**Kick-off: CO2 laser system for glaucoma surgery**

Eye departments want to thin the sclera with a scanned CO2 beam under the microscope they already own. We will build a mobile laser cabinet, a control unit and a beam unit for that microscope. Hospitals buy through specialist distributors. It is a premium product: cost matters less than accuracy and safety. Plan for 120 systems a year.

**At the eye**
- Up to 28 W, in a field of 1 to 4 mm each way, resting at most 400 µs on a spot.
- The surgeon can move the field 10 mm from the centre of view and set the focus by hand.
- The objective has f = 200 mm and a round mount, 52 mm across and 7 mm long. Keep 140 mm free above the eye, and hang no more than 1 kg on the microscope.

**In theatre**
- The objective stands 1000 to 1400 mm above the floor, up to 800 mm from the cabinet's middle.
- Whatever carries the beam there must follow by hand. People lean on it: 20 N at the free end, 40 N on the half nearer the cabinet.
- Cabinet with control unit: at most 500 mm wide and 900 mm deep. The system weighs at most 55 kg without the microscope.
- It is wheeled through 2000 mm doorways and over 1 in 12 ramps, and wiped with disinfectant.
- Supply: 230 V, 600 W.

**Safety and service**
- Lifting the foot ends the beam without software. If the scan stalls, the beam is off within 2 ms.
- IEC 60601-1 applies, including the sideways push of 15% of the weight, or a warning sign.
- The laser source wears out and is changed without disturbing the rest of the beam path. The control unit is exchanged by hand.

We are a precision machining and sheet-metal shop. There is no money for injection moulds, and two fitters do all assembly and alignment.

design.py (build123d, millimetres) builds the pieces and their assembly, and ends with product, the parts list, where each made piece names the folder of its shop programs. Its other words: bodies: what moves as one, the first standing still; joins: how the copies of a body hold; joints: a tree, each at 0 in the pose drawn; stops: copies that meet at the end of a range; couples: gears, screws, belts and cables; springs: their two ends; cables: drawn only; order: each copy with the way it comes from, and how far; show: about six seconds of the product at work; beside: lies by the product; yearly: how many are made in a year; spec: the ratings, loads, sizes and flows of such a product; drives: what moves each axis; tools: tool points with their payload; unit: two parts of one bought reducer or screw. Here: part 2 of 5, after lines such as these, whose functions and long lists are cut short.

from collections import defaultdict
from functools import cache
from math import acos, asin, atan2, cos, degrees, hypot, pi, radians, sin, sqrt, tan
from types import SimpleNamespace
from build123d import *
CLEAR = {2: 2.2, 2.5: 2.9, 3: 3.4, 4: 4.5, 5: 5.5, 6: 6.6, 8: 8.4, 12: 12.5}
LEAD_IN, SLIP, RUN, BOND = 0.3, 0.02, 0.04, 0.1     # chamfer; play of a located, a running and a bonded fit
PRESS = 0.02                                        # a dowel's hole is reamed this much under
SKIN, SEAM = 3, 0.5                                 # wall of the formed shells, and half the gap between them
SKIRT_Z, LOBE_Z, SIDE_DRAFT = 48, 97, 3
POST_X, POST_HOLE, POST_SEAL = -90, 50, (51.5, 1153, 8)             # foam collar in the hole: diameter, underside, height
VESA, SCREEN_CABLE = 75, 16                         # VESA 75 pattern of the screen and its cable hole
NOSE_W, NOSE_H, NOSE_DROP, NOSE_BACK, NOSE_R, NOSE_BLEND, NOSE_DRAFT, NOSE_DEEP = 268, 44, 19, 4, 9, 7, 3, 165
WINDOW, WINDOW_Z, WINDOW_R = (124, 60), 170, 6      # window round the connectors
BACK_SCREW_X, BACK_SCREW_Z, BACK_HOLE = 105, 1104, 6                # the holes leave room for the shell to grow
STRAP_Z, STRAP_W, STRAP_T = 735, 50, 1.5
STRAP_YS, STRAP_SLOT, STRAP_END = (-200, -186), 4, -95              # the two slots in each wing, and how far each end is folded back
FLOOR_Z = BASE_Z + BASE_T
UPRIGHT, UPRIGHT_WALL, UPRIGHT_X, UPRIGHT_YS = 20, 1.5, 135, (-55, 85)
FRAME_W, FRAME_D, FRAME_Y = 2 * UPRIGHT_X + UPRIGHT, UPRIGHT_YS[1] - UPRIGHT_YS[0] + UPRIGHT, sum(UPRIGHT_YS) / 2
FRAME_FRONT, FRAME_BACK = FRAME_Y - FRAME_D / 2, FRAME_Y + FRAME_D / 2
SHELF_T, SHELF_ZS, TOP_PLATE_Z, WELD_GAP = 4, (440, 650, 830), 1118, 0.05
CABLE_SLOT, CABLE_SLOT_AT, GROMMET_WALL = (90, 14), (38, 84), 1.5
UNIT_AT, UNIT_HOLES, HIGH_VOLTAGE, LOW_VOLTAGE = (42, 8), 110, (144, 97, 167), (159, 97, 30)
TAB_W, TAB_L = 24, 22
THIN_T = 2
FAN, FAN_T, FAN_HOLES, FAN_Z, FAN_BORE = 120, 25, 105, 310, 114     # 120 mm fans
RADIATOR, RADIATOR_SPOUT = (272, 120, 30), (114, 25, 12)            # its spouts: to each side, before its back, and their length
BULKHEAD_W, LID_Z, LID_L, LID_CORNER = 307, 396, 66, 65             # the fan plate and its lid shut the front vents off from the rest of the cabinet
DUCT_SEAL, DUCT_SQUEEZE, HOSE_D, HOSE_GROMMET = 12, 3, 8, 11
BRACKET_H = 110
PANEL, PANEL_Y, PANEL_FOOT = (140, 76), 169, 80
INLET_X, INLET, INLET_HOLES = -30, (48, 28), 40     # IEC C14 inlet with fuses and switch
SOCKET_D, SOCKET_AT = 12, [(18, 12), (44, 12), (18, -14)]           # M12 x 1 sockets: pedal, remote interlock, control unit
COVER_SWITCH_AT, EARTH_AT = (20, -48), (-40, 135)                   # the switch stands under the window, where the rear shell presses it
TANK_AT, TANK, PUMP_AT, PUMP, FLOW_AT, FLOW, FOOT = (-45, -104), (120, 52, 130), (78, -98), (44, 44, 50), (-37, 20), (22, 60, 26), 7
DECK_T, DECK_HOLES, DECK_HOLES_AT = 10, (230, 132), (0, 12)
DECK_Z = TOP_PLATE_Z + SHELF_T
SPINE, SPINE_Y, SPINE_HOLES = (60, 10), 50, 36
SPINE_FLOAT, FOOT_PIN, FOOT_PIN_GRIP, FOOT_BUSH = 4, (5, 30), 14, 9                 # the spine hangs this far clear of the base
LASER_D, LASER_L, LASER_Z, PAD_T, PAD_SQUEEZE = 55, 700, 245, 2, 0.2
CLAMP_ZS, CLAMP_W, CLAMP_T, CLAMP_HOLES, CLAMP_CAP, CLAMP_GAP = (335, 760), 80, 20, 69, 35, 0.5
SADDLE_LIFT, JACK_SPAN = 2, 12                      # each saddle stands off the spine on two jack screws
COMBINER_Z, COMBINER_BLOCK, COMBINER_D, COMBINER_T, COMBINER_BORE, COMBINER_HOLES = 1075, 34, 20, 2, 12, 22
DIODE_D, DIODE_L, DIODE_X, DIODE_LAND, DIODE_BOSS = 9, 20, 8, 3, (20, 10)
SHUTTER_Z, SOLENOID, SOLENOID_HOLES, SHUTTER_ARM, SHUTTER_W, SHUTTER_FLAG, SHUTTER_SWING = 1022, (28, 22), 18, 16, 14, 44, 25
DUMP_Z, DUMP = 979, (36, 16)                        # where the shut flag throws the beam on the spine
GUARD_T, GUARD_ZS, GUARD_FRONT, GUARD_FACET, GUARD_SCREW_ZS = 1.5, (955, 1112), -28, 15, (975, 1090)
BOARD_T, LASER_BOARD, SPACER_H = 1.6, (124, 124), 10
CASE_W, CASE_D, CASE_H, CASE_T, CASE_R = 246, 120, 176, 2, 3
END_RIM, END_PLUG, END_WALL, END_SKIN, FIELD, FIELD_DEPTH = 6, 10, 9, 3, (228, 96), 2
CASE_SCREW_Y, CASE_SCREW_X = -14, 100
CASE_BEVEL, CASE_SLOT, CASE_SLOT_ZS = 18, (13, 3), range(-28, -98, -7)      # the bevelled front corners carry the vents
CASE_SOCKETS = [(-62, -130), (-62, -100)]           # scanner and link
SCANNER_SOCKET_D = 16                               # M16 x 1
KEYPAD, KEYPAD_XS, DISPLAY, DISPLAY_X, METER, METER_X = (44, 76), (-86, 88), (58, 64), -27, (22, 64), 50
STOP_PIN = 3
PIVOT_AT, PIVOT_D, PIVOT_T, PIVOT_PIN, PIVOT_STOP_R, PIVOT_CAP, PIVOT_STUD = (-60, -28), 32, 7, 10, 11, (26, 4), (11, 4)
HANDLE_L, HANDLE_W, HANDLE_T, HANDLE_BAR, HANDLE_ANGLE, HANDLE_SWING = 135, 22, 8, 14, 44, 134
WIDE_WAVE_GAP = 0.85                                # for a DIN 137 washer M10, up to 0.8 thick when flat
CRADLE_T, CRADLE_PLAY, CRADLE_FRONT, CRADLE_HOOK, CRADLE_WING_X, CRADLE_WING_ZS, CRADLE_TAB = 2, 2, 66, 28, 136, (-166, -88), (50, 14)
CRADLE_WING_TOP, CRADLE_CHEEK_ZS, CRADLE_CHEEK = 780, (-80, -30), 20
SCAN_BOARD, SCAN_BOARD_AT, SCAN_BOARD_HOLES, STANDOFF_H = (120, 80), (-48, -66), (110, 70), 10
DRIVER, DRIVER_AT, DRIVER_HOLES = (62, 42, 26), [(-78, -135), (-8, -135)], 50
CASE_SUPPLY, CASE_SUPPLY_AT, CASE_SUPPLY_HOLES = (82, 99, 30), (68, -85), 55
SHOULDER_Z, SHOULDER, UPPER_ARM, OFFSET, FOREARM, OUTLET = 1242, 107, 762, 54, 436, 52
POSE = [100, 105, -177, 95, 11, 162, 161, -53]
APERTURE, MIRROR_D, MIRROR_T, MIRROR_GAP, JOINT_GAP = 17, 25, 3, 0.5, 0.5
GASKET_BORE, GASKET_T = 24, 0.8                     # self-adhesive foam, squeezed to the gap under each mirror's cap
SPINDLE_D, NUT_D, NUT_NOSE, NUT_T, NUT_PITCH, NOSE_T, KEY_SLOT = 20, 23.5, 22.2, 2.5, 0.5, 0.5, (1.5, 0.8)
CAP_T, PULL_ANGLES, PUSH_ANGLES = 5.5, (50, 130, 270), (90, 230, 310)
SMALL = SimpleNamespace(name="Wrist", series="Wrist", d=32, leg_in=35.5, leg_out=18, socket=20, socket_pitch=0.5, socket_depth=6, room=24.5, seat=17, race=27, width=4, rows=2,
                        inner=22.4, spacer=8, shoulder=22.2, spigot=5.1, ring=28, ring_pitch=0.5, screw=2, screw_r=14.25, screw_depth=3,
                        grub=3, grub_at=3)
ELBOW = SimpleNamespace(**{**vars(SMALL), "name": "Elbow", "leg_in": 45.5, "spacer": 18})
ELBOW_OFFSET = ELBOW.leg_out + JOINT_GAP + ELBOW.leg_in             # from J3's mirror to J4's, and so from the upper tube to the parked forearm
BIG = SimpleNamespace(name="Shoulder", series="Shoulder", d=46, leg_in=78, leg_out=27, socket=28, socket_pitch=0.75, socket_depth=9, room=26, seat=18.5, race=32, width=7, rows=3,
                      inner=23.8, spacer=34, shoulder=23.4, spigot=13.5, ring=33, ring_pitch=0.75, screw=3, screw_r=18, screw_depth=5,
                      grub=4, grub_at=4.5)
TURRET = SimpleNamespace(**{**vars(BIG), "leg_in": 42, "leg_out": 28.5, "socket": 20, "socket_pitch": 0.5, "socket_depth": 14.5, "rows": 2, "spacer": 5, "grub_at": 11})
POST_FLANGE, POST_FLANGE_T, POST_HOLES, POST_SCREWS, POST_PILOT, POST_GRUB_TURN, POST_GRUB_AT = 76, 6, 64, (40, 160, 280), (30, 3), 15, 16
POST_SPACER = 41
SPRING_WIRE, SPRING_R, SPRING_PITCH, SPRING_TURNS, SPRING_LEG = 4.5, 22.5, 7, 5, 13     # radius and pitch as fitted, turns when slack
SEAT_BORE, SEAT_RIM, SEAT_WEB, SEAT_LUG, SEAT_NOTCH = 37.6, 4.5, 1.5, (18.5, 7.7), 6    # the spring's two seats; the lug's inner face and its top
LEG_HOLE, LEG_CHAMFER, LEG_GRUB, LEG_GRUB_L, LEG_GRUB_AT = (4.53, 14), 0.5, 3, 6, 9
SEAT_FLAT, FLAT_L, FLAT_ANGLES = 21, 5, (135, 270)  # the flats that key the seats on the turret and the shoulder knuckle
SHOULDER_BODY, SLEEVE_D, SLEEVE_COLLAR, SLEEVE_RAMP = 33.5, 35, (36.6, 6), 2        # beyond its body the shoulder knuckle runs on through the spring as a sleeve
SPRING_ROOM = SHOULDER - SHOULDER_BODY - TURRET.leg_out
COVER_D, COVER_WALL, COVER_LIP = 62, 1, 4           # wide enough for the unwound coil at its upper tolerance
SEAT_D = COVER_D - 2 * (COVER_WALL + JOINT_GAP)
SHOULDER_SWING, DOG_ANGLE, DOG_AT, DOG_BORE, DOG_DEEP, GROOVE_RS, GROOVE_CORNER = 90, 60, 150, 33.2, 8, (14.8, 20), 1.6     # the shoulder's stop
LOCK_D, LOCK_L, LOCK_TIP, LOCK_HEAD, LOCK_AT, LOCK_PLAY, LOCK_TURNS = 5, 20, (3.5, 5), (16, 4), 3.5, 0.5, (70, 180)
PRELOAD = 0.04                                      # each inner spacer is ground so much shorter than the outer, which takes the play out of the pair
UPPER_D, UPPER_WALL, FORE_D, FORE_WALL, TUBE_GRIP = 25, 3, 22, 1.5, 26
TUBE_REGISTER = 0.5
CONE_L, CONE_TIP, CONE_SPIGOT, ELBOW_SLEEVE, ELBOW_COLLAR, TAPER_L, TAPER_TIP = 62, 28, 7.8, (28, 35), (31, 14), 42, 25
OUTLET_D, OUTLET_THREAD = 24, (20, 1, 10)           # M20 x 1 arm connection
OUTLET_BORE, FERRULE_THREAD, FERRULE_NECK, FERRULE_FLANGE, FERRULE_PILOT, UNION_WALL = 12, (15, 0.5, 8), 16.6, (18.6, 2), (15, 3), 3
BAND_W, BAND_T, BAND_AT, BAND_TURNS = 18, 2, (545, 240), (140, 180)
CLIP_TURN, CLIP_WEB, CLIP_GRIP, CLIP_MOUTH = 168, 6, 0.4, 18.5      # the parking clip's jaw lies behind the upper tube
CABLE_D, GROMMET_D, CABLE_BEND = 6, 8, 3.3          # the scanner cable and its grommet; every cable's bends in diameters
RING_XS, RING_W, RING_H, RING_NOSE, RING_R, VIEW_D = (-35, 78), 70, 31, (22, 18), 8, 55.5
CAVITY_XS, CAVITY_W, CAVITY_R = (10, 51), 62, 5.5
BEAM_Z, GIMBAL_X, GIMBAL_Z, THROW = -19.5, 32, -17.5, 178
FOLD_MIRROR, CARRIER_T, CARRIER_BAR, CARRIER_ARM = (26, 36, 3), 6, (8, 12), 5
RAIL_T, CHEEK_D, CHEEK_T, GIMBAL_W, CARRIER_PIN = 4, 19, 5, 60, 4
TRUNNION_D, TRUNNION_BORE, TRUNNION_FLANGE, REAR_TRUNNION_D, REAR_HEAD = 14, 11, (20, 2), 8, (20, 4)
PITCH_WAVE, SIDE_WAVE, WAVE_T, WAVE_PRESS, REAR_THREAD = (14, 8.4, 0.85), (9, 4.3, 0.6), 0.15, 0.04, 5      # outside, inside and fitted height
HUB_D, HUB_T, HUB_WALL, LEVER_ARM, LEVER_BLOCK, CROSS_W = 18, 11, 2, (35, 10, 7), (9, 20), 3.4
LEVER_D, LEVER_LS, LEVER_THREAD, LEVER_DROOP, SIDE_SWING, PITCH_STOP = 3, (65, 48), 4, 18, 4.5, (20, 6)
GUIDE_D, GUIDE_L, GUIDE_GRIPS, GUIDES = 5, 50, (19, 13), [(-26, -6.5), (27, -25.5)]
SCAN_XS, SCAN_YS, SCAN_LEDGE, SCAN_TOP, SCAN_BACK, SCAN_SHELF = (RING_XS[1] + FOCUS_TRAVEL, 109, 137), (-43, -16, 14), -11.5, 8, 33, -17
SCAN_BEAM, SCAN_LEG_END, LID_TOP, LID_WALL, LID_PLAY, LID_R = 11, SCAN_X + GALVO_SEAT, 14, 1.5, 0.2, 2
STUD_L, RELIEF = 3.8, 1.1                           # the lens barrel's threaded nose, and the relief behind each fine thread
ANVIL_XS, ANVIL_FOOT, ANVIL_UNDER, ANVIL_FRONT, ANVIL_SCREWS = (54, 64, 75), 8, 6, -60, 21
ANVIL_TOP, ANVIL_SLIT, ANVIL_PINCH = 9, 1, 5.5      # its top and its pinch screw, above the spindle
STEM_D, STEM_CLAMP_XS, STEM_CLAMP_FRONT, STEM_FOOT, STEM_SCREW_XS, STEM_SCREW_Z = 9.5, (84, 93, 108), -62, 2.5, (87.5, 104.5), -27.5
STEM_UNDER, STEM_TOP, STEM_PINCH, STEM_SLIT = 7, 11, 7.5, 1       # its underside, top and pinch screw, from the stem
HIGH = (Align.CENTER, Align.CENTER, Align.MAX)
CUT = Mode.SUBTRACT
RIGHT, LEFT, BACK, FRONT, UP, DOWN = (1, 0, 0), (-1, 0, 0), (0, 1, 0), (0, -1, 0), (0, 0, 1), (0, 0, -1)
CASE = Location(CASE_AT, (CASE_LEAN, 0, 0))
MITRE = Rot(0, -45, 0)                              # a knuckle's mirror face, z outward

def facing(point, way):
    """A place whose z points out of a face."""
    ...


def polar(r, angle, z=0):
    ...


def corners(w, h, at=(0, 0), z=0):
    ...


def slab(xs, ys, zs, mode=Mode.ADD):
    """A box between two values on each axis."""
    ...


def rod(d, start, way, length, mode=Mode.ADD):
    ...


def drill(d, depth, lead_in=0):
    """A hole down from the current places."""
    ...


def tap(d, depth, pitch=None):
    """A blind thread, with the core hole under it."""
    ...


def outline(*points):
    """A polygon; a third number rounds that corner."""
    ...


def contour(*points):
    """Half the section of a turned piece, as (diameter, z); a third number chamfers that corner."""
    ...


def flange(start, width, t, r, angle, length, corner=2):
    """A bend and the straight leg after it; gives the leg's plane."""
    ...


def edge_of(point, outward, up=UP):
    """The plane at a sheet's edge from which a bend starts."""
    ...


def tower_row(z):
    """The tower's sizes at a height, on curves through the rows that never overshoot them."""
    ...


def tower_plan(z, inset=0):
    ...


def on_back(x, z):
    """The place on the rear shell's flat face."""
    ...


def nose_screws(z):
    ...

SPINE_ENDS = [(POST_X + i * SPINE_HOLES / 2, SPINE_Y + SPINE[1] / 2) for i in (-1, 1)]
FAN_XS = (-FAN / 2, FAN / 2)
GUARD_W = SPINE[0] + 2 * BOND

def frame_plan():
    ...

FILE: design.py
def make_top_plate():
    """Two tabs at the back take the rear shell's screws."""
    seat = Plane(on_back(BACK_SCREW_X, BACK_SCREW_Z)).offset(-SKIN - BOND)
    lean, outer = asin(seat.z_dir.Z), 2 * SHELF_T
    end = seat.origin.Y - (outer + (DECK_Z - outer - seat.origin.Z) * sin(lean)) / cos(lean)
    with BuildPart() as plate:
        with BuildSketch():
            add(frame_plan())
            with Locations([(hand * BACK_SCREW_X, (FRAME_BACK + end) / 2) for hand in (-1, 1)]):
                Rectangle(TAB_W, end - FRAME_BACK)
            with Locations(corners(*DECK_HOLES, DECK_HOLES_AT)):
                Circle(2, mode=CUT)     # M4
        extrude(amount=SHELF_T)
        for x in (-BACK_SCREW_X, BACK_SCREW_X):
            flange(edge_of((x, end, 0), BACK), TAB_W, SHELF_T, SHELF_T, degrees(lean) - 90, TAB_L)
            with Locations(Pos(0, 0, -TOP_PLATE_Z) * on_back(x, BACK_SCREW_Z)):
                drill(4, 3 * SKIN)      # M4
    return plate.part


def spout(at, size, hand, reach=0):
    """The end of a hose spout on the back of tank, pump or flow switch."""
    return at[0] + hand * size[0] / 4, at[1] + size[1] / 2 + 10 + reach, FLOOR_Z + size[2] - 12


COOLER_X, COOLER_Y, RETURN_Z, PUMP_LEAD_Z = RADIATOR_SPOUT[0], FRAME_FRONT - THIN_T - RADIATOR_SPOUT[1], 175, 228


def hose_holes():
    """Where hoses and the pump's lead pass the fan plate: places on its front and on its lid, in its own frame."""
    spots = [spout(at, size, hand)[::2] for at, size in ((TANK_AT, TANK), (PUMP_AT, PUMP)) for hand in (-1, 1)] + [(-COOLER_X, RETURN_Z), (PUMP_AT[0], PUMP_LEAD_Z)]
    return [Pos(x, z - FAN_Z, THIN_T) for x, z in spots] + [facing((COOLER_X, LID_Z + THIN_T - FAN_Z, FRAME_FRONT - COOLER_Y), BACK)]


def make_fan_plate():
    """A bulkhead from the floor to above the vents, with a lid up to the front shell: the fans draw only room air, and drive it out at the back."""
    top = LID_Z - THIN_T - FAN_Z
    with BuildPart() as plate:
        slab((-BULKHEAD_W / 2, BULKHEAD_W / 2), (FLOOR_Z - FAN_Z, top), (0, THIN_T))
        flange(edge_of((0, top, 0), BACK), BULKHEAD_W, THIN_T, THIN_T, 90, LID_L, LID_CORNER)
        with Locations([(x, 0, THIN_T) for x in FAN_XS]):
            drill(FAN_BORE, THIN_T)
            with GridLocations(FAN_HOLES, FAN_HOLES, 2, 2):
                drill(CLEAR[4], THIN_T)
        with Locations(hose_holes()):
            drill(HOSE_GROMMET, THIN_T)
    return plate.part


def make_screen_bracket():
    web = FRAME_W - 2 * THIN_T
    with BuildPart() as bracket:
        with BuildSketch():
            Rectangle(web, BRACKET_H)
            Circle(SCREEN_CABLE / 2 + 2, mode=CUT)
            with Locations(corners(VESA, VESA)):
                Circle(CLEAR[4] / 2, mode=CUT)
        extrude(amount=THIN_T)
        for way in (LEFT, RIGHT):
            flange(edge_of(Vector(way) * web / 2, way), BRACKET_H, THIN_T, THIN_T, -90, 2 * UPRIGHT + 2)
    return bracket.part


def make_connector_plate():
    (w, h), foot = PANEL, FLOOR_Z - WINDOW_Z
    right = [(PANEL_FOOT / 2, foot), (PANEL_FOOT / 2, -h / 2, 3), (w / 2, -h / 2, 3), (w / 2, h / 2, 3)]
    with BuildPart() as plate:
        with BuildSketch():
            add(outline(*right, *[(-p[0], *p[1:]) for p in right[::-1]]))
            with Locations((INLET_X, 0)):
                RectangleRounded(*INLET, 2, mode=CUT)
                with GridLocations(0, INLET_HOLES, 1, 2):
                    Circle(1.5, mode=CUT)       # M3
            with Locations([*SOCKET_AT, COVER_SWITCH_AT]):
                Circle(SOCKET_D / 2, mode=CUT)  # M12 x 1
        extrude(amount=SHELF_T)
    return plate.part


def make_deck():
    """Carries the arm above, and the spine and combiner below, so that they stay in line."""
    with BuildPart() as deck:
        with BuildSketch():
            with Locations((0, FRAME_Y - CABLE_SLOT[1] / 4)):
                RectangleRounded(FRAME_W - UPRIGHT, FRAME_D - CABLE_SLOT[1] / 2, 6)
            with Locations(CABLE_SLOT_AT):
                SlotOverall(CABLE_SLOT[0], 2 * CABLE_SLOT[1], mode=CUT)
        extrude(amount=DECK_T)
        with Locations(Pos(0, 0, DECK_T)):
            with Locations(corners(*DECK_HOLES, DECK_HOLES_AT)):
                drill(CLEAR[4], DECK_T)
            with Locations(SPINE_ENDS):
                drill(CLEAR[5], DECK_T)
            with Locations((POST_X, 0)):
                drill(POST_PILOT[0], POST_PILOT[1] + 0.5, LEAD_IN)
                drill(COMBINER_BORE, DECK_T)
                with Locations([polar(POST_HOLES / 2, a) for a in POST_SCREWS]):
                    drill(5, DECK_T)    # M5
                with GridLocations(0, COMBINER_HOLES, 1, 2):
                    drill(CLEAR[3], DECK_T)
                    drill(6, POST_PILOT[1] + 4)
    return deck.part


def spine_clamp_holes(z):
    return [(POST_X + i * SPINE_HOLES / 2, SPINE_Y + SPINE[1], z) for i in (-1, 1)]


def spine_jacks(z):
    return [facing((POST_X, SPINE_Y + SPINE[1], z + i * JACK_SPAN / 2), BACK) for i in (-1, 1)]


def spine_unit_holes():
    """The screws of shutter solenoid and beam dump."""
    return [facing((POST_X + i * SOLENOID_HOLES / 2, SPINE_Y + SPINE[1], z), BACK) for z in (SHUTTER_Z, DUMP_Z) for i in (-1, 1)]


def make_spine():
    """Hangs from the deck alone; two pins in its foot slide in rubber bushes, so neither the frame's length nor its warmth loads it."""
    with BuildPart() as spine:
        slab((POST_X - SPINE[0] / 2, POST_X + SPINE[0] / 2), (SPINE_Y, SPINE_Y + SPINE[1]), (FLOOR_Z + SPINE_FLOAT, DECK_Z))
        with Locations([(*p, DECK_Z) for p in SPINE_ENDS]):
            tap(5, 12)
        with Locations([facing((*p, FLOOR_Z + SPINE_FLOAT), DOWN) for p in SPINE_ENDS]):
            drill(FOOT_PIN[0] - PRESS, FOOT_PIN_GRIP + 2)
        with Locations([facing(p, BACK) for z in CLAMP_ZS for p in spine_clamp_holes(z)]):
            drill(CLEAR[6], SPINE[1])   # room for the M5 screws as the saddle rocks
        with Locations([jack for z in CLAMP_ZS for jack in spine_jacks(z)]):
            drill(6, SPINE[1])          # M6
        with Locations(spine_unit_holes()):
            drill(CLEAR[3], SPINE[1])
        with Locations([facing((POST_X + i * SPINE[0] / 2, SPINE_ENDS[0][1], z), (i, 0, 0)) for i in (-1, 1) for z in GUARD_SCREW_ZS]):
            tap(3, 7)
    return spine.part


def make_tube_saddle():
    """Its jack screws move the tube 2 mm to and fro; its two fixing screws, set against each other, rock it 2 mm to either side."""
    with BuildPart() as saddle:
        slab((-CLAMP_W / 2, CLAMP_W / 2), (CLAMP_GAP, SPINE_Y - SADDLE_LIFT), (-CLAMP_T / 2, CLAMP_T / 2))
        Cylinder(LASER_D / 2 + PAD_T, CLAMP_T, mode=CUT)
        with Locations([facing((i * CLAMP_HOLES / 2, CLAMP_GAP, 0), FRONT) for i in (-1, 1)]):
            tap(4, 14)
        with Locations([facing((i * SPINE_HOLES / 2, SPINE_Y - SADDLE_LIFT, 0), BACK) for i in (-1, 1)]):
            tap(5, 17)
    return saddle.part


def make_tube_cap():
    with BuildPart() as cap:
        with BuildSketch():
            RectangleRounded(CLAMP_W, 2 * CLAMP_CAP, 1)
            split(bisect_by=Plane.XZ.offset(CLAMP_GAP))
            Circle(LASER_D / 2 + PAD_T, mode=CUT)
        extrude(amount=CLAMP_T / 2, both=True)
        with Locations([facing((i * CLAMP_HOLES / 2, -CLAMP_CAP, 0), FRONT) for i in (-1, 1)]):
            drill(CLEAR[4], CLAMP_CAP)
            drill(8, CLAMP_CAP - 14)
    return cap.part


COMBINER_FACE = Rot(0, -135, 0) * Pos(0, 0, COMBINER_T)     # the slanted underside of the combiner block


def diode_screws():
    """Three set screws round the aiming laser's tail; they tip it in its land until the red spot lies on the burn, and then its nose is bonded there."""
    return [Rot(a, 0, 0) * facing(((COMBINER_BLOCK + DIODE_BOSS[1]) / 2, 0, -DIODE_BOSS[0] / 2), DOWN) for a in (0, 120, 240)]


def make_combiner_block():
    """The beam rises through the window on the slanted face; the aiming beam comes from the side and is turned up by it."""
    half, top, end = COMBINER_BLOCK / 2, DECK_Z - COMBINER_Z, COMBINER_BLOCK / 2 + DIODE_BOSS[1]
    with BuildPart() as block:
        slab((-half, half), (-half, half), (-half, top))
        split(bisect_by=Plane(COMBINER_FACE), keep=Keep.BOTTOM)
        rod(DIODE_BOSS[0], (half, 0, 0), RIGHT, DIODE_BOSS[1])
        with Locations(COMBINER_FACE):
            drill(COMBINER_D + BOND, COMBINER_T)
        Cylinder(COMBINER_BORE / 2, 2 * top, mode=CUT)
        with Locations(facing((end, 0, 0), RIGHT)):
            drill(DIODE_D + 1, end - DIODE_X - DIODE_LAND)
            drill(DIODE_D + BOND, end - DIODE_X)
            drill(4.5, end)
        with Locations(diode_screws()):
            drill(3, DIODE_BOSS[0] / 2)     # M3
        with Locations(Pos(0, 0, top)):
            with GridLocations(0, COMBINER_HOLES, 1, 2):
                tap(3, 9)
    return block.part


def make_shutter_blade():
    """Hangs from the solenoid's shaft. Its polished flag lies at 45 degrees across the beam, keeps 1 W of the 40 and throws the rest into the dump."""
    with BuildPart() as blade:
        with BuildSketch():
            add(outline((-SHUTTER_W / 2, -SHUTTER_ARM), (SHUTTER_W / 2, -SHUTTER_ARM), (SHUTTER_W / 2, SHUTTER_W / 2, 6), (-SHUTTER_W / 2, SHUTTER_W / 2, 6)))
            with BuildSketch(mode=CUT):
                Circle(2.6)
                split(bisect_by=Plane.XZ.offset(1.6), keep=Keep.BOTTOM)     # the shaft's flat
        extrude(amount=GUARD_T)
        flange(edge_of((0, -SHUTTER_ARM, 0), FRONT), SHUTTER_W, GUARD_T, GUARD_T, 45, SHUTTER_FLAG)
    return blade.part


def make_beam_guard():
    """Closes the beam's way from the tube to the deck, and carries the power detector."""
    corner = GUARD_T + GUARD_FACET * cos(radians(45))
    web, height, middle = GUARD_W - 2 * corner, GUARD_ZS[1] - GUARD_ZS[0], sum(GUARD_ZS) / 2
    with BuildPart() as guard:
        slab((-web / 2, web / 2), (GUARD_FRONT - GUARD_T, GUARD_FRONT), GUARD_ZS)
        for way in (LEFT, RIGHT):
            facet = flange(edge_of(Vector(way) * web / 2 + Vector(0, GUARD_FRONT - GUARD_T, middle), way, BACK), height, GUARD_T, GUARD_T, 45, GUARD_FACET, 0)
            flange(Plane(facet.location * Pos(0, GUARD_FACET, 0)), height, GUARD_T, GUARD_T, 45, SPINE_Y + SPINE[1] - GUARD_FRONT - corner)
        for z in GUARD_SCREW_ZS:
            rod(CLEAR[3], (-GUARD_W, SPINE_ENDS[0][1], z), RIGHT, 2 * GUARD_W, CUT)
        rod(CLEAR[4], (0, 0, COMBINER_Z), LEFT, GUARD_W, CUT)
        rod(GROMMET_D, (0, 0, COMBINER_Z), RIGHT, GUARD_W, CUT)     # the aiming laser's lead
    return guard.part


def make_laser_board():
    with BuildPart() as board:
        with BuildSketch():
            RectangleRounded(*LASER_BOARD, 3)
            with GridLocations(UNIT_HOLES, UNIT_HOLES, 2, 2):
                Circle(4.3 / 2, mode=CUT)
        extrude(amount=BOARD_T)
    return board.part


# ================================================================ control unit, in its own leaning frame
CRADLE_FLOOR = -CASE_H - CRADLE_T
WING_BACK = -tower_row(STRAP_Z)[1] + tower_row(STRAP_Z)[2] - 0.4    # where the wings bear on the tower


def case_plan(inset, r):
    """The wrap's outline about its middle, so far inside it."""
    w, d, c = CASE_W / 2 - inset, CASE_D / 2 - inset, CASE_BEVEL - inset * (2 - sqrt(2))
    right = [(w - c, -d, r), (w, c - d, r), (w, d, r)]
    return outline(*right, *[(-x, y, r) for x, y, r in right[::-1]])


def end_plate(plate_way):
    """A rim that shows and a hollow plug inside the wrap; drawn with its outer face at z = 0."""
    with BuildPart() as end:
        with BuildSketch():
            RectangleRounded(CASE_W, CASE_D, CASE_R + CASE_T)
        extrude(amount=-plate_way * END_RIM)
        with BuildSketch():
            add(case_plan(CASE_T + BOND, CASE_R + 1))
        extrude(amount=-plate_way * (END_RIM + END_PLUG))
        with BuildSketch(Plane.XY.offset(-plate_way * (END_SKIN + FIELD_DEPTH * (plate_way > 0)))):
            add(case_plan(CASE_T + END_WALL, 8))
        extrude(amount=-plate_way * (END_RIM + END_PLUG), mode=CUT)
        with Locations([Pos(0, CASE_D / 2, -plate_way * (END_RIM + END_PLUG / 2)) * p for p in case_screws(CASE_T + BOND)]):
            tap(3, 5.5)
    return end.part


def case_screws(inset=0):
    """On the two bevels, the sides and the back."""
    bevels = [facing((hand * (CASE_W - CASE_BEVEL) / 2, CASE_BEVEL / 2 - CASE_D, 0), (hand, -1, 0)) * Pos(0, 0, -inset) for hand in (-1, 1)]
    sides = [facing((hand * (CASE_W / 2 - inset), CASE_SCREW_Y, 0), (hand, 0, 0)) for hand in (-1, 1)]
    return bevels + sides + [facing((hand * CASE_SCREW_X, -inset, 0), BACK) for hand in (-1, 1)]


CASE_SCREW_ZS = (-END_RIM - END_PLUG / 2, END_RIM + END_PLUG / 2 - CASE_H)


def make_top_panel():
    with BuildPart() as panel:
        add(end_plate(1))
        with BuildSketch():
            RectangleRounded(*FIELD, 6)
        extrude(amount=-FIELD_DEPTH, mode=CUT)
        with BuildSketch():
            for x, (w, h) in ((DISPLAY_X, DISPLAY), (METER_X, METER)):
                with Locations((x, 0)):
                    RectangleRounded(w - 6, h - 6, 3.5)
            with Locations([(x, KEYPAD[1] / 3) for x in KEYPAD_XS]):
                SlotOverall(20, 7)      # keypad tails
        extrude(amount=-END_RIM, mode=CUT)
    return panel.part


def make_bottom_panel():
    with BuildPart() as panel:
        add(end_plate(-1))
    return panel.part


def make_case_wrap():
    """Front, bevels and sides in one sheet."""
    setback, height = (CASE_R + CASE_T) * tan(pi / 8), CASE_H - 2 * END_RIM
    web, strip = CASE_W - 2 * (CASE_BEVEL + setback), CASE_BEVEL * sqrt(2) - 2 * setback
    with BuildPart() as wrap:
        slab((-web / 2, web / 2), (-CASE_D, CASE_T - CASE_D), (-END_RIM, END_RIM - CASE_H))
        for way in (LEFT, RIGHT):
            bevel = flange(edge_of(Vector(way) * web / 2 + Vector(0, -CASE_D, -CASE_H / 2), way, BACK), height, CASE_T, CASE_R, 45, strip, 0)
            flange(Plane(bevel.location * Pos(0, strip, 0)), height, CASE_T, CASE_R, 45, CASE_D - CASE_BEVEL - setback, 0)
        with BuildSketch(*[Plane(Pos(0, 0, z) * face) for z in CASE_SLOT_ZS for face in case_screws()[:2]]):
            SlotOverall(*CASE_SLOT)
        extrude(amount=-CASE_T, mode=CUT)
        with Locations([Pos(0, 0, z) * seat for z in CASE_SCREW_ZS for seat in case_screws()[:4]]):
            drill(CLEAR[3], CASE_T)
        with BuildSketch(Plane.YZ):
            with Locations(Location(PIVOT_AT, -HANDLE_ANGLE - HANDLE_SWING / 2)):
                add(pivot_flat(0.1))
        extrude(amount=CASE_W, both=True, mode=CUT)
        for (y, z), d in zip(CASE_SOCKETS, (SCANNER_SOCKET_D, SOCKET_D)):
            rod(d + 0.2, (0, y, z), RIGHT, CASE_W, CUT)
    return wrap.part


def make_case_back():
    with BuildPart() as back:
        with BuildSketch(Plane.XZ):
            with Locations((0, -CASE_H / 2)):
                Rectangle(CASE_W - 2 * (CASE_T + BOND), CASE_H - 2 * END_RIM)
            with Locations([(hand * CASE_SCREW_X, z) for hand in (-1, 1) for z in CASE_SCREW_ZS] + case_unit_holes()):
                Circle(CLEAR[3] / 2, mode=CUT)
            with Locations(corners(*SCAN_BOARD_HOLES, SCAN_BOARD_AT)):
                Circle(4.2 / 2, mode=CUT)       # self-clinching M3 standoffs
        extrude(amount=CASE_T)
    return back.part


def case_unit_holes():
    return ([(x + i * DRIVER_HOLES / 2, z) for x, z in DRIVER_AT for i in (-1, 1)]
            + [(CASE_SUPPLY_AT[0], CASE_SUPPLY_AT[1] + i * CASE_SUPPLY_HOLES / 2) for i in (-1, 1)])


def make_scan_board():
    with BuildPart() as board:
        with BuildSketch():
            RectangleRounded(*SCAN_BOARD, 3)
            with GridLocations(*SCAN_BOARD_HOLES, 2, 2):
                Circle(3.2 / 2, mode=CUT)
        extrude(amount=BOARD_T)
    return board.part


def pivot_flat(play):
    """The pivot's neck, with two flats that keep it from turning in the case."""
    with BuildSketch() as neck:
        Circle(PIVOT_PIN / 2 + 1 + play)
        Rectangle(PIVOT_PIN + 2 * play, 2 * PIVOT_PIN, mode=Mode.INTERSECT)
    return neck.sketch


def make_handle_pivot():
    """z = 0 lies on the case's side; an M8 stud points into the case."""
    top = PIVOT_T + HANDLE_T + WIDE_WAVE_GAP
    (stud, relief), neck = PIVOT_STUD, 0.2 - CASE_T
    with BuildPart() as pivot:
        revolve(contour((0, -stud), (8, -stud, 0.8), (8, -relief), (6.2, -relief), (6.2, neck), (PIVOT_PIN + 2, neck), (PIVOT_PIN + 2, 0), (PIVOT_D, 0),
                        (PIVOT_D, PIVOT_T, 0.5), (PIVOT_PIN - RUN, PIVOT_T), (PIVOT_PIN - RUN, top, LEAD_IN), (0, top)), Axis.Z)
        for hand in (-1, 1):
            slab((hand * PIVOT_PIN / 2, hand * PIVOT_PIN), (-PIVOT_PIN, PIVOT_PIN), (-CASE_T, 0), CUT)
        with Locations((0, 0, top)):
            tap(4, 8)
        with Locations((0, PIVOT_STOP_R, PIVOT_T)):
            drill(STOP_PIN - PRESS, PIVOT_T)
    return pivot.part


def make_pivot_cap():
    d, t = PIVOT_CAP
    with BuildPart() as cap:
        revolve(contour((CLEAR[4], 0), (d, 0), (d, t / 3), (d * 0.6, t), (9.1, t), (CLEAR[4], t - (9.1 - CLEAR[4]) / 2)), Axis.Z)
    return cap.part


def make_handle_arm():
    """Hangs along -y from its hub; the stop pin runs in the groove on its inner face. Both sides take the same arm."""
    with BuildPart() as arm:
        with BuildSketch():
            Circle(PIVOT_D / 2)
            SlotCenterPoint((0, -HANDLE_L / 2), (0, 0), HANDLE_W)
            fillet([v for v in vertices() if abs(abs(v.X) - HANDLE_W / 2) < 0.01 and v.Y > -PIVOT_D], HANDLE_W / 2)
        extrude(amount=HANDLE_T)
        with Locations((0, 0, HANDLE_T)):
            drill(PIVOT_PIN, HANDLE_T, LEAD_IN)
            with Locations([(i * HANDLE_W / 4, -HANDLE_L) for i in (-1, 1)]):
                drill(CLEAR[3], HANDLE_T)
                drill(6, 3.2)
        with BuildSketch():
            half = HANDLE_SWING / 2 - degrees(0.2 / PIVOT_STOP_R)
            SlotArc(Edge.make_circle(PIVOT_STOP_R, start_angle=90 - half, end_angle=90 + half), STOP_PIN + 0.4)
        extrude(amount=3.5, mode=CUT)
    return arm.part


def make_handle_bar():
    length = CASE_W + 2 * PIVOT_T
    with BuildPart() as bar:
        with BuildSketch(Plane.YZ):
            RectangleRounded(HANDLE_W, HANDLE_BAR, HANDLE_BAR / 2 - 1)
        extrude(amount=length / 2, both=True)
        with Locations([facing((hand * length / 2, i * HANDLE_W / 4, 0), (hand, 0, 0)) for hand in (-1, 1) for i in (-1, 1)]):
            tap(3, 9)
    return bar.part

def make_cradle():
    """Screwed on the nose by its hook; its wings bear on the tower and take the strap, and two cheeks high on its back keep the case from rolling out."""
    t, r, y = CRADLE_T, CRADLE_T, CRADLE_PLAY
    top, low, wide, wing = -NOSE_DROP - r, -CASE_H + r, CASE_W / 2 - t, CRADLE_WING_X - t - r
    right = [(wide, low), (wide, CRADLE_WING_ZS[0]), (wing, CRADLE_WING_ZS[0]), (wing, CRADLE_WING_ZS[1]), (wide, CRADLE_WING_ZS[1]), (wide, top)]
    upright = Plane(CASE.inverse() * Plane.YZ.location)
    with BuildPart() as cradle:
        extrude(Plane.XZ.offset(-y) * outline(*right, *[(-x, z) for x, z in right[::-1]]), t, BACK)
        flange(edge_of((0, y, top), UP, BACK), 2 * wide, t, r, 90, CRADLE_HOOK)
        with Locations(nose_screws(t - NOSE_DROP)):
            drill(CLEAR[5], t)
        floor = flange(edge_of((0, y, low), DOWN, BACK), 2 * wide, t, r, -90, CASE_D + 2 * y - 2 * r, 0)
        flange(Plane(floor.location * Pos(0, CASE_D + 2 * y - 2 * r, 0)), 2 * wide, t, r, -90, CRADLE_FRONT, 4)
        for way in (LEFT, RIGHT):
            start = Vector(way) * (CASE_W / 2 + y - r) + Vector(0, -CASE_D / 2, CRADLE_FLOOR)
            slab((way[0] * wide, start.X), (start.Y - CRADLE_TAB[0] / 2, start.Y + CRADLE_TAB[0] / 2), (CRADLE_FLOOR, -CASE_H))
            flange(edge_of(start, way), CRADLE_TAB[0], t, r, 90, CRADLE_TAB[1])
            slab((way[0] * wide, start.X), (y, y + t), CRADLE_CHEEK_ZS)
            flange(edge_of((start.X, y, sum(CRADLE_CHEEK_ZS) / 2), way, BACK), CRADLE_CHEEK_ZS[1] - CRADLE_CHEEK_ZS[0], t, r, -90, CRADLE_CHEEK, 4)
            flange(edge_of(Vector(way) * wing + Vector(0, y, sum(CRADLE_WING_ZS) / 2), way, BACK), CRADLE_WING_ZS[1] - CRADLE_WING_ZS[0], t, r, 90, CASE_D, 0)
        with BuildSketch(upright):
            with Locations((WING_BACK + CASE_D / 2, STRAP_Z)):
                Rectangle(CASE_D, 4 * STRAP_W)
            with Locations((STRAP_YS[0], CRADLE_WING_TOP)):
                Rectangle(CASE_D, STRAP_W, align=Align.MIN)
            with Locations([(slot, STRAP_Z) for slot in STRAP_YS]):
                SlotOverall(STRAP_W + 6, STRAP_SLOT, rotation=90)
        extrude(amount=CASE_W, both=True, mode=CUT)
    return cradle.part


def make_strap():
    """50 mm webbing from one wing round the tower to the other; each end goes round the bar between its wing's slots, and closes on the outside of the standing part."""
    outer, inner = CRADLE_WING_X + BOND, CRADLE_WING_X - CRADLE_T - BOND
    bar_y, bar = sum(STRAP_YS) / 2, STRAP_YS[1] - STRAP_YS[0] - STRAP_SLOT + 2 * BOND
    start = bar_y + bar / 2 + STRAP_T
    with BuildSketch() as hull:
        add(Pos(0, 0, -STRAP_Z) * tower_plan(STRAP_Z, -BOND))
        half, front, bow, r = tower_row(STRAP_Z)[:4]
        centre = Vector(half - r / cos(radians(SIDE_DRAFT)) - (front - bow - r) * tan(radians(SIDE_DRAFT)), bow + r - front)
        reach = Vector(outer, start) - centre
        touch = centre + polar(r + BOND, degrees(atan2(reach.Y, reach.X) + acos((r + BOND) / reach.length)))
        Polygon((outer, start), (touch.X, touch.Y), (-touch.X, touch.Y), (-outer, start), align=None)
    with BuildPart() as strap:
        with BuildSketch():
            add(offset(hull.sketch, 2 * STRAP_T, mode=Mode.PRIVATE))
            split(bisect_by=Plane.XZ.offset(-STRAP_END))
            add(offset(hull.sketch, STRAP_T, mode=Mode.PRIVATE))
            with Locations((0, bar_y)):
                Rectangle(2 * (outer + STRAP_T), bar + 2 * STRAP_T)
            add(hull.sketch, mode=CUT)
            Rectangle(2 * (inner - STRAP_T), -3 * bar_y, align=(Align.CENTER, Align.MAX), mode=CUT)
            with Locations([(hand * (outer + inner) / 2, bar_y) for hand in (-1, 1)]):
                Rectangle(outer - inner, bar, mode=CUT)
        extrude(amount=STRAP_W / 2, both=True)
    return strap.part


# ================================================================ mirror arm
# A knuckle's origin is the middle of its mirror; the beam comes in from -z and leaves along +x.
# Spindles, cones and outlet screw into the link before until their shoulders seat; an expanding key turns a spindle by its bore,
# through the open mitre. Threadlocker and two set screws lock each joint
def grubs(k):
    """The two set screws in a knuckle's outgoing leg."""
    return [facing((k.leg_out - k.grub_at, i * k.d / 2, 0), (0, i, 0)) for i in (-1, 1)]


def bearing_end(k):
    return k.seat + k.rows * k.width + k.spacer


def nose(d, pitch, length, root=0):
    """A threaded nose that points down from a shoulder, as the points of a contour from its tip up."""
    return [(d, root - length, LEAD_IN), (d, root - RELIEF), (d - 1.6 * pitch, root - RELIEF), (d - 1.6 * pitch, root)]


def threaded_socket(mouth, depth):
    """The socket for a spindle's nose, as the points of a contour from the aperture up to its mouth."""
    core = mouth - depth - 3 * NUT_PITCH
    return [(APERTURE, core), (SPINDLE_D - NUT_PITCH, core), (SPINDLE_D - NUT_PITCH, mouth - depth), (SPINDLE_D, mouth - depth), (SPINDLE_D, mouth, LEAD_IN)]


def knuckle(k):
    with BuildPart() as part:
        Cylinder(k.d / 2, 2 * k.leg_in)
        Cylinder(k.d / 2, 2 * k.leg_out, rotation=(0, 90, 0))
        split(bisect_by=Plane(MITRE).offset(-MIRROR_GAP), keep=Keep.BOTTOM)
        with Locations(facing((0, 0, -k.leg_in), DOWN)):
            drill(APERTURE, k.leg_in + APERTURE)
            drill(k.room, k.leg_in - k.seat + NUT_T + 0.5)
            drill(k.race, k.leg_in - k.seat)
            drill(k.ring - k.ring_pitch, k.leg_in - bearing_end(k) + 1.6 * k.ring_pitch)
            drill(k.ring, k.leg_in - bearing_end(k))        # fine thread for the retainer
        with Locations(facing((k.leg_out, 0, 0), RIGHT)):
            drill(APERTURE, k.leg_out + APERTURE)
            drill(k.socket, k.socket_depth, LEAD_IN)
            tap(k.socket, k.socket_depth, k.socket_pitch)
        with Locations(grubs(k)):
            drill(k.grub, k.d / 2)
        with Locations([MITRE * Pos(polar(k.screw_r, a, -MIRROR_GAP)) for a in PULL_ANGLES]):
            tap(k.screw, k.screw_depth)
    return part.part


def make_wrist_knuckle():
    return knuckle(SMALL)


def make_elbow_knuckle():
    return knuckle(ELBOW)


def sector(inner, outer, angle, corner=0):
    """A piece of a ring, to both sides of +x."""
    with BuildSketch() as sketch:
        with BuildLine():
            arcs = [CenterArc((0, 0), r, -angle / 2, angle) for r in (inner, outer)]
            for end in (0, 1):
                Line(arcs[0] @ end, arcs[1] @ end)
        make_face()
        if corner:
            fillet(sketch.vertices(), corner)
    return sketch.sketch


def radial(r, angle, z):
    """A place on a round face about z."""
    return facing(polar(r, angle, z), polar(1, angle))


TURRET_FACE = Pos(TURRET.leg_out, 0, 0) * Rot(0, 90, 0)
SHOULDER_FACE = Pos(0, 0, -SHOULDER_BODY) * Rot(180, 0, 0)
TURRET_FLAT, SHOULDER_FLAT = TURRET_FACE * Rot(0, 0, FLAT_ANGLES[0]), SHOULDER_FACE * Rot(0, 0, -FLAT_ANGLES[1])
SHOULDER_LOCK_Z = -BIG.seat - BIG.width - LOCK_AT


def seat_flat(place):
    """The flat behind a knuckle's face, on the side of the place's +x."""
    with Locations(place):
        slab((SEAT_FLAT, BIG.d), (-BIG.d / 2, BIG.d / 2), (-FLAT_L, 0), CUT)


def make_turret_knuckle():
    """A flat keys the balance spring's fixed seat; the shoulder knuckle's dog runs in the groove of its face and stops J2 at both ends."""
    with BuildPart() as part:
        add(knuckle(TURRET))
        seat_flat(TURRET_FLAT)
        groove = sector(*GROOVE_RS, 2 * SHOULDER_SWING + DOG_ANGLE, GROOVE_CORNER)
        extrude(TURRET_FACE * Rot(0, 0, DOG_AT + 180) * groove, DOG_DEEP, LEFT, mode=CUT)
    return part.part


def make_shoulder_knuckle():
    """Its sleeve houses J2's bearings and runs clear through the spring. 50 N at the elbow put 2.2 kN on the dog at its end: 170 MPa."""
    (collar, collar_l), end = SLEEVE_COLLAR, -BIG.leg_in
    with BuildPart() as part:
        add(knuckle(BIG))
        revolve(contour((collar, end), (collar, end + collar_l), (SLEEVE_D, end + collar_l + SLEEVE_RAMP), (SLEEVE_D, -SHOULDER_BODY), (COVER_D, -SHOULDER_BODY), (COVER_D, end)),
                Axis.Z, mode=CUT)
        extrude(Pos(0, 0, end) * Rot(0, 0, DOG_AT) * sector(DOG_BORE / 2, collar / 2, DOG_ANGLE), DOG_DEEP, DOWN)
        seat_flat(SHOULDER_FLAT)
        with Locations(radial(BIG.d / 2, LOCK_TURNS[1], SHOULDER_LOCK_Z)):
            drill(LOCK_D, BIG.d / 2)        # M5
    return part.part


def spindle(k):
    """Threaded M20 x 0.5 at the tip for the locknut, and at the nose for the link before."""
    tip, neck, foot = NUT_T - k.seat, -bearing_end(k), -k.leg_in - JOINT_GAP
    with BuildPart() as part:
        revolve(contour((APERTURE, foot - k.spigot), *nose(SPINDLE_D, NUT_PITCH, k.spigot, foot), (k.shoulder, foot), (k.shoulder, neck), (SPINDLE_D, neck),
                        (SPINDLE_D, tip, LEAD_IN), (APERTURE, tip)), Axis.Z)
    return part.part


def ring(outside, inside, length):
    with BuildPart() as part:
        with BuildSketch():
            Circle(outside / 2)
            Circle(inside / 2, mode=CUT)
        extrude(amount=length)
    return part.part


def keyed_ring(outside, nose, inside, length):
    """A threaded ring with a nose at z = 0 that bears on one race only, and a slot for a pin key."""
    with BuildPart() as part:
        revolve(contour((inside, 0), (nose, 0), (nose, NOSE_T), (outside, NOSE_T), (outside, length), (inside, length)), Axis.Z)
        with Locations((0, 0, length)):
            Box(2 * outside, *KEY_SLOT, align=HIGH, mode=CUT)
    return part.part


def mirror_cap(k):
    with BuildPart() as cap:
        revolve(contour((MIRROR_D + BOND, 0), (k.d, 0), (k.d, CAP_T, 0.5), (0, CAP_T), (0, MIRROR_T), (MIRROR_D + BOND, MIRROR_T)), Axis.Z)
        with Locations([polar(k.screw_r, a, CAP_T) for a in PULL_ANGLES]):
            drill(k.screw + 0.2, CAP_T)
        with Locations([polar(k.screw_r, a, CAP_T) for a in PUSH_ANGLES]):
            drill(k.screw, CAP_T)
    return cap.part


def make_mirror_gasket():
    """Keeps dust and disinfectant from the mirror's face; the notches pass the wrist caps' screws."""
    with BuildPart() as gasket:
        with BuildSketch():
            Circle(SMALL.d / 2)
            Circle(GASKET_BORE / 2, mode=CUT)
            for angle in PULL_ANGLES + PUSH_ANGLES:
                SlotCenterPoint(polar(SMALL.d / 2, angle), polar(SMALL.screw_r, angle), CLEAR[SMALL.screw], mode=CUT)
        extrude(amount=GASKET_T)
    return gasket.part


def make_wrist_spindle():
    return spindle(SMALL)


def make_elbow_spindle():
    return spindle(ELBOW)


def make_shoulder_spindle():
    return spindle(BIG)


def make_wrist_inner_spacer():
    return ring(SMALL.shoulder, SPINDLE_D + BOND, SMALL.spacer - PRELOAD)


def make_elbow_inner_spacer():
    return ring(ELBOW.shoulder, SPINDLE_D + BOND, ELBOW.spacer - PRELOAD)


def make_shoulder_inner_spacer():
    return ring(BIG.shoulder, SPINDLE_D + BOND, BIG.spacer - PRELOAD)


def make_wrist_outer_spacer():
    return ring(SMALL.race - BOND, SMALL.room, SMALL.spacer)


def make_elbow_outer_spacer():
    return ring(ELBOW.race - BOND, ELBOW.room, ELBOW.spacer)


def long_spacer(length):
    """An outer spacer, with the hole that the lock screw's tip passes."""
    with BuildPart() as spacer:
        add(ring(BIG.race - BOND, BIG.room + 2, length))
        rod(LOCK_TIP[0] + 0.5, (0, 0, length - LOCK_AT), RIGHT, BIG.race, CUT)
    return spacer.part


def make_shoulder_outer_spacer():
    return long_spacer(BIG.spacer)


def make_locknut():
    return keyed_ring(NUT_D, NUT_NOSE, SPINDLE_D, NUT_T)


def make_wrist_retainer():
    return keyed_ring(SMALL.ring, SMALL.race - 0.2, SMALL.inner + 1.2, SMALL.leg_in - bearing_end(SMALL))


def make_shoulder_retainer():
    return keyed_ring(BIG.ring, BIG.race - 0.2, BIG.inner + 1.2, BIG.leg_in - bearing_end(BIG))


def make_wrist_cap():
    return mirror_cap(SMALL)


def make_shoulder_cap():
    return mirror_cap(BIG)


def socket_grubs(d, z, turn=0):
    return [radial(d / 2, a + turn, z) for a in (90, 270)]


POST_H = SHOULDER_Z - TURRET.leg_in - JOINT_GAP - DECK_Z - DECK_T
POST_BEARINGS = [POST_H - BIG.leg_in + bearing_end(BIG) - drop for drop in (2 * BIG.width + POST_SPACER, 0)]      # the pair's lower and upper face
POST_LOCK_Z = POST_BEARINGS[1] - BIG.width - LOCK_AT


def make_base_post():
    """Houses J1's two bearings."""
    (pilot, deep), core = POST_PILOT, BIG.ring - BIG.ring_pitch
    run_out = POST_BEARINGS[1] - 1.6 * BIG.ring_pitch
    with BuildPart() as post:
        revolve(contour((BIG.room, -deep), (pilot - SLIP, -deep, LEAD_IN), (pilot - SLIP, 0), (POST_FLANGE, 0), (POST_FLANGE, POST_FLANGE_T, 0.5), (BIG.d, POST_FLANGE_T),
                        (BIG.d, POST_H, LEAD_IN), (BIG.ring, POST_H), (BIG.ring, POST_BEARINGS[1]), (core, POST_BEARINGS[1]), (core, run_out), (BIG.race, run_out - LEAD_IN),
                        (BIG.race, POST_BEARINGS[0]), (BIG.room, POST_BEARINGS[0])), Axis.Z)
        with Locations([polar(POST_HOLES / 2, a, POST_FLANGE_T) for a in POST_SCREWS]):
            drill(CLEAR[5], POST_FLANGE_T)
        with Locations(socket_grubs(BIG.d, POST_H - POST_GRUB_AT, POST_GRUB_TURN)):
            drill(BIG.grub, BIG.d / 2)
        with Locations(radial(BIG.d / 2, LOCK_TURNS[0], POST_LOCK_Z)):
            drill(LOCK_D, BIG.d / 2)        # M5
    return post.part


def make_post_spindle():
    """Its head fills the first knuckle's bearing bore, above that knuckle's retainer; z = 0 at the post's foot."""
    mirror, (low, high) = POST_H + JOINT_GAP + TURRET.leg_in, POST_BEARINGS
    top, neck, head = mirror - TURRET.seat, mirror - bearing_end(TURRET), TURRET.race - SLIP
    with BuildPart() as part:
        revolve(contour((APERTURE, low - NUT_T), (SPINDLE_D, low - NUT_T, LEAD_IN), (SPINDLE_D, high), (BIG.shoulder, high), (BIG.shoulder, neck), (head, neck),
                        (head, top, LEAD_IN), (APERTURE, top)), Axis.Z)
    return part.part


def make_post_inner_spacer():
    return ring(BIG.shoulder, SPINDLE_D + BOND, POST_SPACER - PRELOAD)


def make_post_outer_spacer():
    return long_spacer(POST_SPACER)


def make_spring_cover():
    """Its lip is bonded on the shoulder knuckle, in whose frame it is drawn; its open end runs round the turret's spring seat."""
    top, bore = -BIG.d / 2 - JOINT_GAP, COVER_D - 2 * COVER_WALL
    end = -SHOULDER - top
    with BuildPart() as cover:
        revolve(contour((BIG.d + BOND, top), (COVER_D, top, 1.5), (COVER_D, end, LEAD_IN), (bore, end), (bore, top - COVER_LIP), (BIG.d + BOND, top - COVER_LIP)), Axis.Z)
        with Locations(radial(COVER_D / 2, LOCK_TURNS[1], SHOULDER_LOCK_Z)):
            drill(CLEAR[LOCK_D], COVER_D / 2)
    return cover.part


SPRING_WOUND = 180 - POSE[1]                        # the spring is slack with the upper arm upright
SPRING_ANGLE = 360 * SPRING_TURNS + SPRING_WOUND
SPRING_RISE = SPRING_PITCH * SPRING_ANGLE / 360
SPRING_START = (SPRING_ROOM - SPRING_RISE) / 2      # each end of the coil stands so far before its knuckle's face
LEG_MOUTH = facing((SPRING_R, 0, SPRING_START), FRONT)
LEG_GRUB_SEAT = LEG_MOUTH * radial(SPRING_WIRE / 2 + LEG_GRUB_L, 270, -LEG_GRUB_AT)
SEAT_TURN = (FLAT_ANGLES[0] - FLAT_ANGLES[1] + 180) / 2                 # from a seat's hole to its flat
SEAT_NOTCH_TURN = SEAT_TURN + FLAT_ANGLES[1] - LOCK_TURNS[1]


def make_balance_spring():
    """z = 0 on the turret's face; both legs lie square to the axis."""
    coil, halves = Edge.make_helix(SPRING_PITCH, SPRING_RISE, SPRING_R, (0, 0, SPRING_START), lefthand=True), 2 * SPRING_TURNS
    with BuildPart() as spring:
        with BuildSketch(Plane(LEG_MOUTH)):
            Circle(SPRING_WIRE / 2)
        sweep(path=Wire([coil.trim(k / halves, (k + 1) / halves) for k in range(halves)]), is_frenet=True)
        extrude(spring.faces().filter_by(GeomType.PLANE), SPRING_LEG)
        chamfer(spring.faces().filter_by(GeomType.PLANE).edges(), LEG_CHAMFER)
    return spring.part


def seat_recess():
    """Fits a knuckle's end with its flat."""
    with BuildSketch() as recess:
        Circle((BIG.d + BOND) / 2)
        split(bisect_by=Plane(polar(SEAT_FLAT + BOND / 2, SEAT_TURN), z_dir=polar(-1, SEAT_TURN)))
    return recess.sketch


def make_spring_seat():
    """Keyed and bonded on a knuckle's end, whose face is z = 0. The lug's hole grips a leg of the spring with 1 kN at each end under the 8.9 N m of the stop,
    and a set screw locks it there. On the shoulder the notch passes the lock screw."""
    lug_x, lug_top = SEAT_LUG
    with BuildPart() as seat:
        with Locations((0, 0, -SEAT_RIM)):
            add(ring(SEAT_D, SEAT_BORE, SEAT_RIM + lug_top))
        with BuildSketch(Plane.XY.offset(SEAT_WEB)):
            Circle(SEAT_D)
            with Locations((lug_x, 0)):
                Rectangle(SEAT_D / 2, SEAT_D / 2, align=Align.MIN, mode=CUT)
        extrude(amount=lug_top, mode=CUT)
        extrude(seat_recess(), SEAT_RIM, DOWN, mode=CUT)
        chamfer(seat.faces().sort_by(Axis.Z)[0].inner_wires()[0].edges(), LEAD_IN)
        with Locations(Rot(0, 0, SEAT_NOTCH_TURN)):
            slab((0, SEAT_D), (-SEAT_NOTCH / 2, SEAT_NOTCH / 2), (-SEAT_RIM, SEAT_NOTCH / 2 - SEAT_RIM), CUT)
        with Locations(LEG_MOUTH):
            drill(*LEG_HOLE)
        with Locations(LEG_GRUB_SEAT * Pos(0, 0, 1)):
            drill(LEG_GRUB, LEG_GRUB_L + SPRING_WIRE / 2 + 1)       # M3
    return seat.part


def tube_cone(k, tube, length, tip, spigot):
    """From a knuckle's socket to a tube; z = 0 at the knuckle's face, against which its threaded nose draws it."""
    seat, bore = length - TUBE_GRIP, tube - TUBE_REGISTER
    with BuildPart() as cone:
        revolve(contour((APERTURE, -spigot), *nose(k.socket, k.socket_pitch, spigot), (k.d, 0), (k.d, 3), (tip, length), (bore, length, LEAD_IN), (bore, seat),
                        (APERTURE, seat)), Axis.Z)
    return cone.part


def make_shoulder_cone():
    """Tightened to 25 N m, its face stays shut under the 37 N m of 50 N at the elbow."""
    return tube_cone(BIG, UPPER_D, CONE_L, CONE_TIP, CONE_SPIGOT)


def make_forearm_cone():
    return tube_cone(SMALL, FORE_D, TAPER_L, TAPER_TIP, SMALL.spigot)


def tube_sleeve(tube, length, *outside):
    """From a tube to a spindle; z = 0 at the spindle's shoulder."""
    seat, bore = TUBE_GRIP - length, tube - TUBE_REGISTER
    with BuildPart() as sleeve:
        revolve(contour(*threaded_socket(0, SMALL.socket_depth), *outside, (bore, -length, LEAD_IN), (bore, seat), (APERTURE, seat)), Axis.Z)
        with Locations(socket_grubs(outside[0][0], -SMALL.grub_at)):
            drill(SMALL.grub, SMALL.d / 2)
    return sleeve.part


def make_elbow_sleeve():
    (d, length), (collar, collar_l) = ELBOW_SLEEVE, ELBOW_COLLAR
    return tube_sleeve(UPPER_D, length, (d, 0, LEAD_IN), (d, collar_l - length), (collar, collar_l - length, 0.5), (collar, -length, 0.5))


def make_wrist_sleeve():
    return tube_sleeve(FORE_D, TAPER_L, (SMALL.d, 0, LEAD_IN), (SMALL.d, -2 * SMALL.grub_at - 2), (TAPER_TIP, -TAPER_L))


UPPER_START, FORE_START = BIG.leg_out + CONE_L - TUBE_GRIP, SMALL.leg_out + TAPER_L - TUBE_GRIP
UPPER_L = UPPER_ARM - UPPER_START - (ELBOW.leg_in + JOINT_GAP + ELBOW_SLEEVE[1] - TUBE_GRIP)
FORE_L = FOREARM - FORE_START - (SMALL.leg_in + JOINT_GAP + TAPER_L - TUBE_GRIP)


def link_tube(d, wall, length):
    """Each end is pushed home on its fitting's floor, and bonded in a jig that holds both fittings on one axis."""
    bore, pilot, step = d - 2 * wall, d - TUBE_REGISTER - SLIP, TUBE_GRIP + JOINT_GAP
    half = [(bore, 0), (pilot, 0, LEAD_IN), (pilot, step), (d, step + 0.5)]
    with BuildPart() as tube:
        revolve(contour(*half, *[(p[0], length - p[1], *p[2:]) for p in half[::-1]]), Axis.Z)
    return tube.part


def make_upper_tube():
    return link_tube(UPPER_D, UPPER_WALL, UPPER_L)


def make_forearm_tube():
    return link_tube(FORE_D, FORE_WALL, FORE_L)


def make_parking_clip():
    """Bonded on the upper tube. The folded forearm snaps into its jaw, along y, and the scanner cable into its eye."""
    bore, jaw, eye = UPPER_D + BOND, FORE_D - CLIP_GRIP, polar(UPPER_D / 2 + BAND_T + CABLE_D / 2, BAND_TURNS[0] - CLIP_TURN)
    flare = FORE_D / 2 + BAND_T
    with BuildPart() as clip:
        with BuildSketch():
            Rectangle(ELBOW_OFFSET, CLIP_WEB, align=(Align.MIN, Align.CENTER))
            for grow, mode in ((BAND_T, Mode.ADD), (0, CUT)):
                for at, d in (((0, 0), bore), ((ELBOW_OFFSET, 0), jaw), (eye, CABLE_D + 0.4)):
                    with Locations(at):
                        Circle(d / 2 + grow, mode=mode)
            with Locations((ELBOW_OFFSET, 0)):
                Polygon((CLIP_MOUTH / 2, 0), (CLIP_MOUTH / 2, flare / 2), (flare, flare), (-flare, flare), (-CLIP_MOUTH / 2, flare / 2), (-CLIP_MOUTH / 2, 0), align=None, mode=CUT)
            with Locations(Location(eye, BAND_TURNS[0] - CLIP_TURN)):
                Rectangle(CABLE_D, CABLE_D - 1.5, align=(Align.MIN, Align.CENTER), mode=CUT)
        extrude(amount=BAND_W / 2, both=True)
    return clip.part


# The arm's connection, z = 0 at the last knuckle's face: the ferrule screws into the outlet and holds the union nut captive, and the nut draws it on the coupling.
COUPLING_TIP = OUTLET - SMALL.leg_out - OUTLET_THREAD[2] + 1
UNION_SEAT = COUPLING_TIP - FERRULE_FLANGE[1]
OUTLET_END, UNION_END = UNION_SEAT - UNION_WALL - 0.5, OUTLET - SMALL.leg_out - 0.5


def make_arm_outlet():
    d, pitch, length = FERRULE_THREAD
    root = OUTLET_END - length - 1
    with BuildPart() as outlet:
        revolve(contour((APERTURE, -SMALL.spigot), *nose(SPINDLE_D, NUT_PITCH, SMALL.spigot), (SMALL.d - 4, 0), (SMALL.d - 4, 4), (OUTLET_D, OUTLET_END - 3),
                        (OUTLET_D, OUTLET_END, LEAD_IN), (d, OUTLET_END), (d, root), (APERTURE, root)), Axis.Z)
    return outlet.part


def make_outlet_ferrule():
    (pilot, reach), collar = FERRULE_PILOT, FERRULE_FLANGE[0]
    with BuildPart() as ferrule:
        revolve(contour((OUTLET_BORE, OUTLET_END - FERRULE_THREAD[2]), *nose(*FERRULE_THREAD, OUTLET_END), (FERRULE_NECK, OUTLET_END), (FERRULE_NECK, UNION_SEAT),
                        (collar, UNION_SEAT), (collar, COUPLING_TIP), (pilot - RUN, COUPLING_TIP), (pilot - RUN, COUPLING_TIP + reach, LEAD_IN),
                        (OUTLET_BORE, COUPLING_TIP + reach)), Axis.Z)
    return ferrule.part


def make_union_nut():
    """Knurled: the arm goes on and off the beam unit by hand, and neither has to be turned."""
    (d, pitch, _), back, bore = OUTLET_THREAD, UNION_SEAT - UNION_WALL, FERRULE_NECK + 0.2
    with BuildPart() as nut:
        revolve(contour((bore, back), (OUTLET_D, back, 0.5), (OUTLET_D, UNION_END, 0.5), (d, UNION_END), (d, COUPLING_TIP - 0.5), (d - pitch, COUPLING_TIP - 0.5),
                        (d - pitch, UNION_SEAT), (bore, UNION_SEAT)), Axis.Z)
    return nut.part


# ================================================================ beam unit
HUB_Y = -RING_W / 2 - TRUNNION_FLANGE[1]            # the lever arm's inner face
HUB_FRONT = HUB_Y - HUB_T
LEVER_SEAT = Pos(-LEVER_ARM[0] - LEVER_BLOCK[0] / 2, HUB_Y - HUB_T / 2, 0) * Rot(0, -90 - LEVER_DROOP, 0)
LEVER_GRUB = facing((LEVER_SEAT * Pos(0, -HUB_T / 2, -LEVER_THREAD / 2 - 0.5)).position, FRONT)
ANVIL_SEAT = facing((sum(ANVIL_XS[1:]) / 2, ANVIL_FRONT, GIMBAL_Z + ANVIL_PINCH), FRONT)
STEM_SEAT = facing((sum(STEM_CLAMP_XS[:2]) / 2, STEM_CLAMP_FRONT, GIMBAL_Z + STEM_PINCH), FRONT)
GIMBAL_GRUB = facing((-CHEEK_D / 2, (CHEEK_T - GIMBAL_W) / 2, 0), LEFT)
GUIDE_GRUB = facing((SCAN_XS[0] + GUIDE_D, GUIDES[1][0], SCAN_SHELF), UP)
CARRIER_FRONT = -FOLD_MIRROR[1] / 2 - BOND - CARRIER_ARM
RAIL_X, CHEEK_GAP, TRUNNION_SEAT = CARRIER_BAR[1] + SIDE_WAVE[2], (CAVITY_W - GIMBAL_W) / 2, (GIMBAL_W - RING_W) / 2
LID_INSET = LID_WALL + LID_PLAY
PITCH_SWING = degrees(2 * asin((PITCH_STOP[1] - STOP_PIN) / 4 / PITCH_STOP[0]))
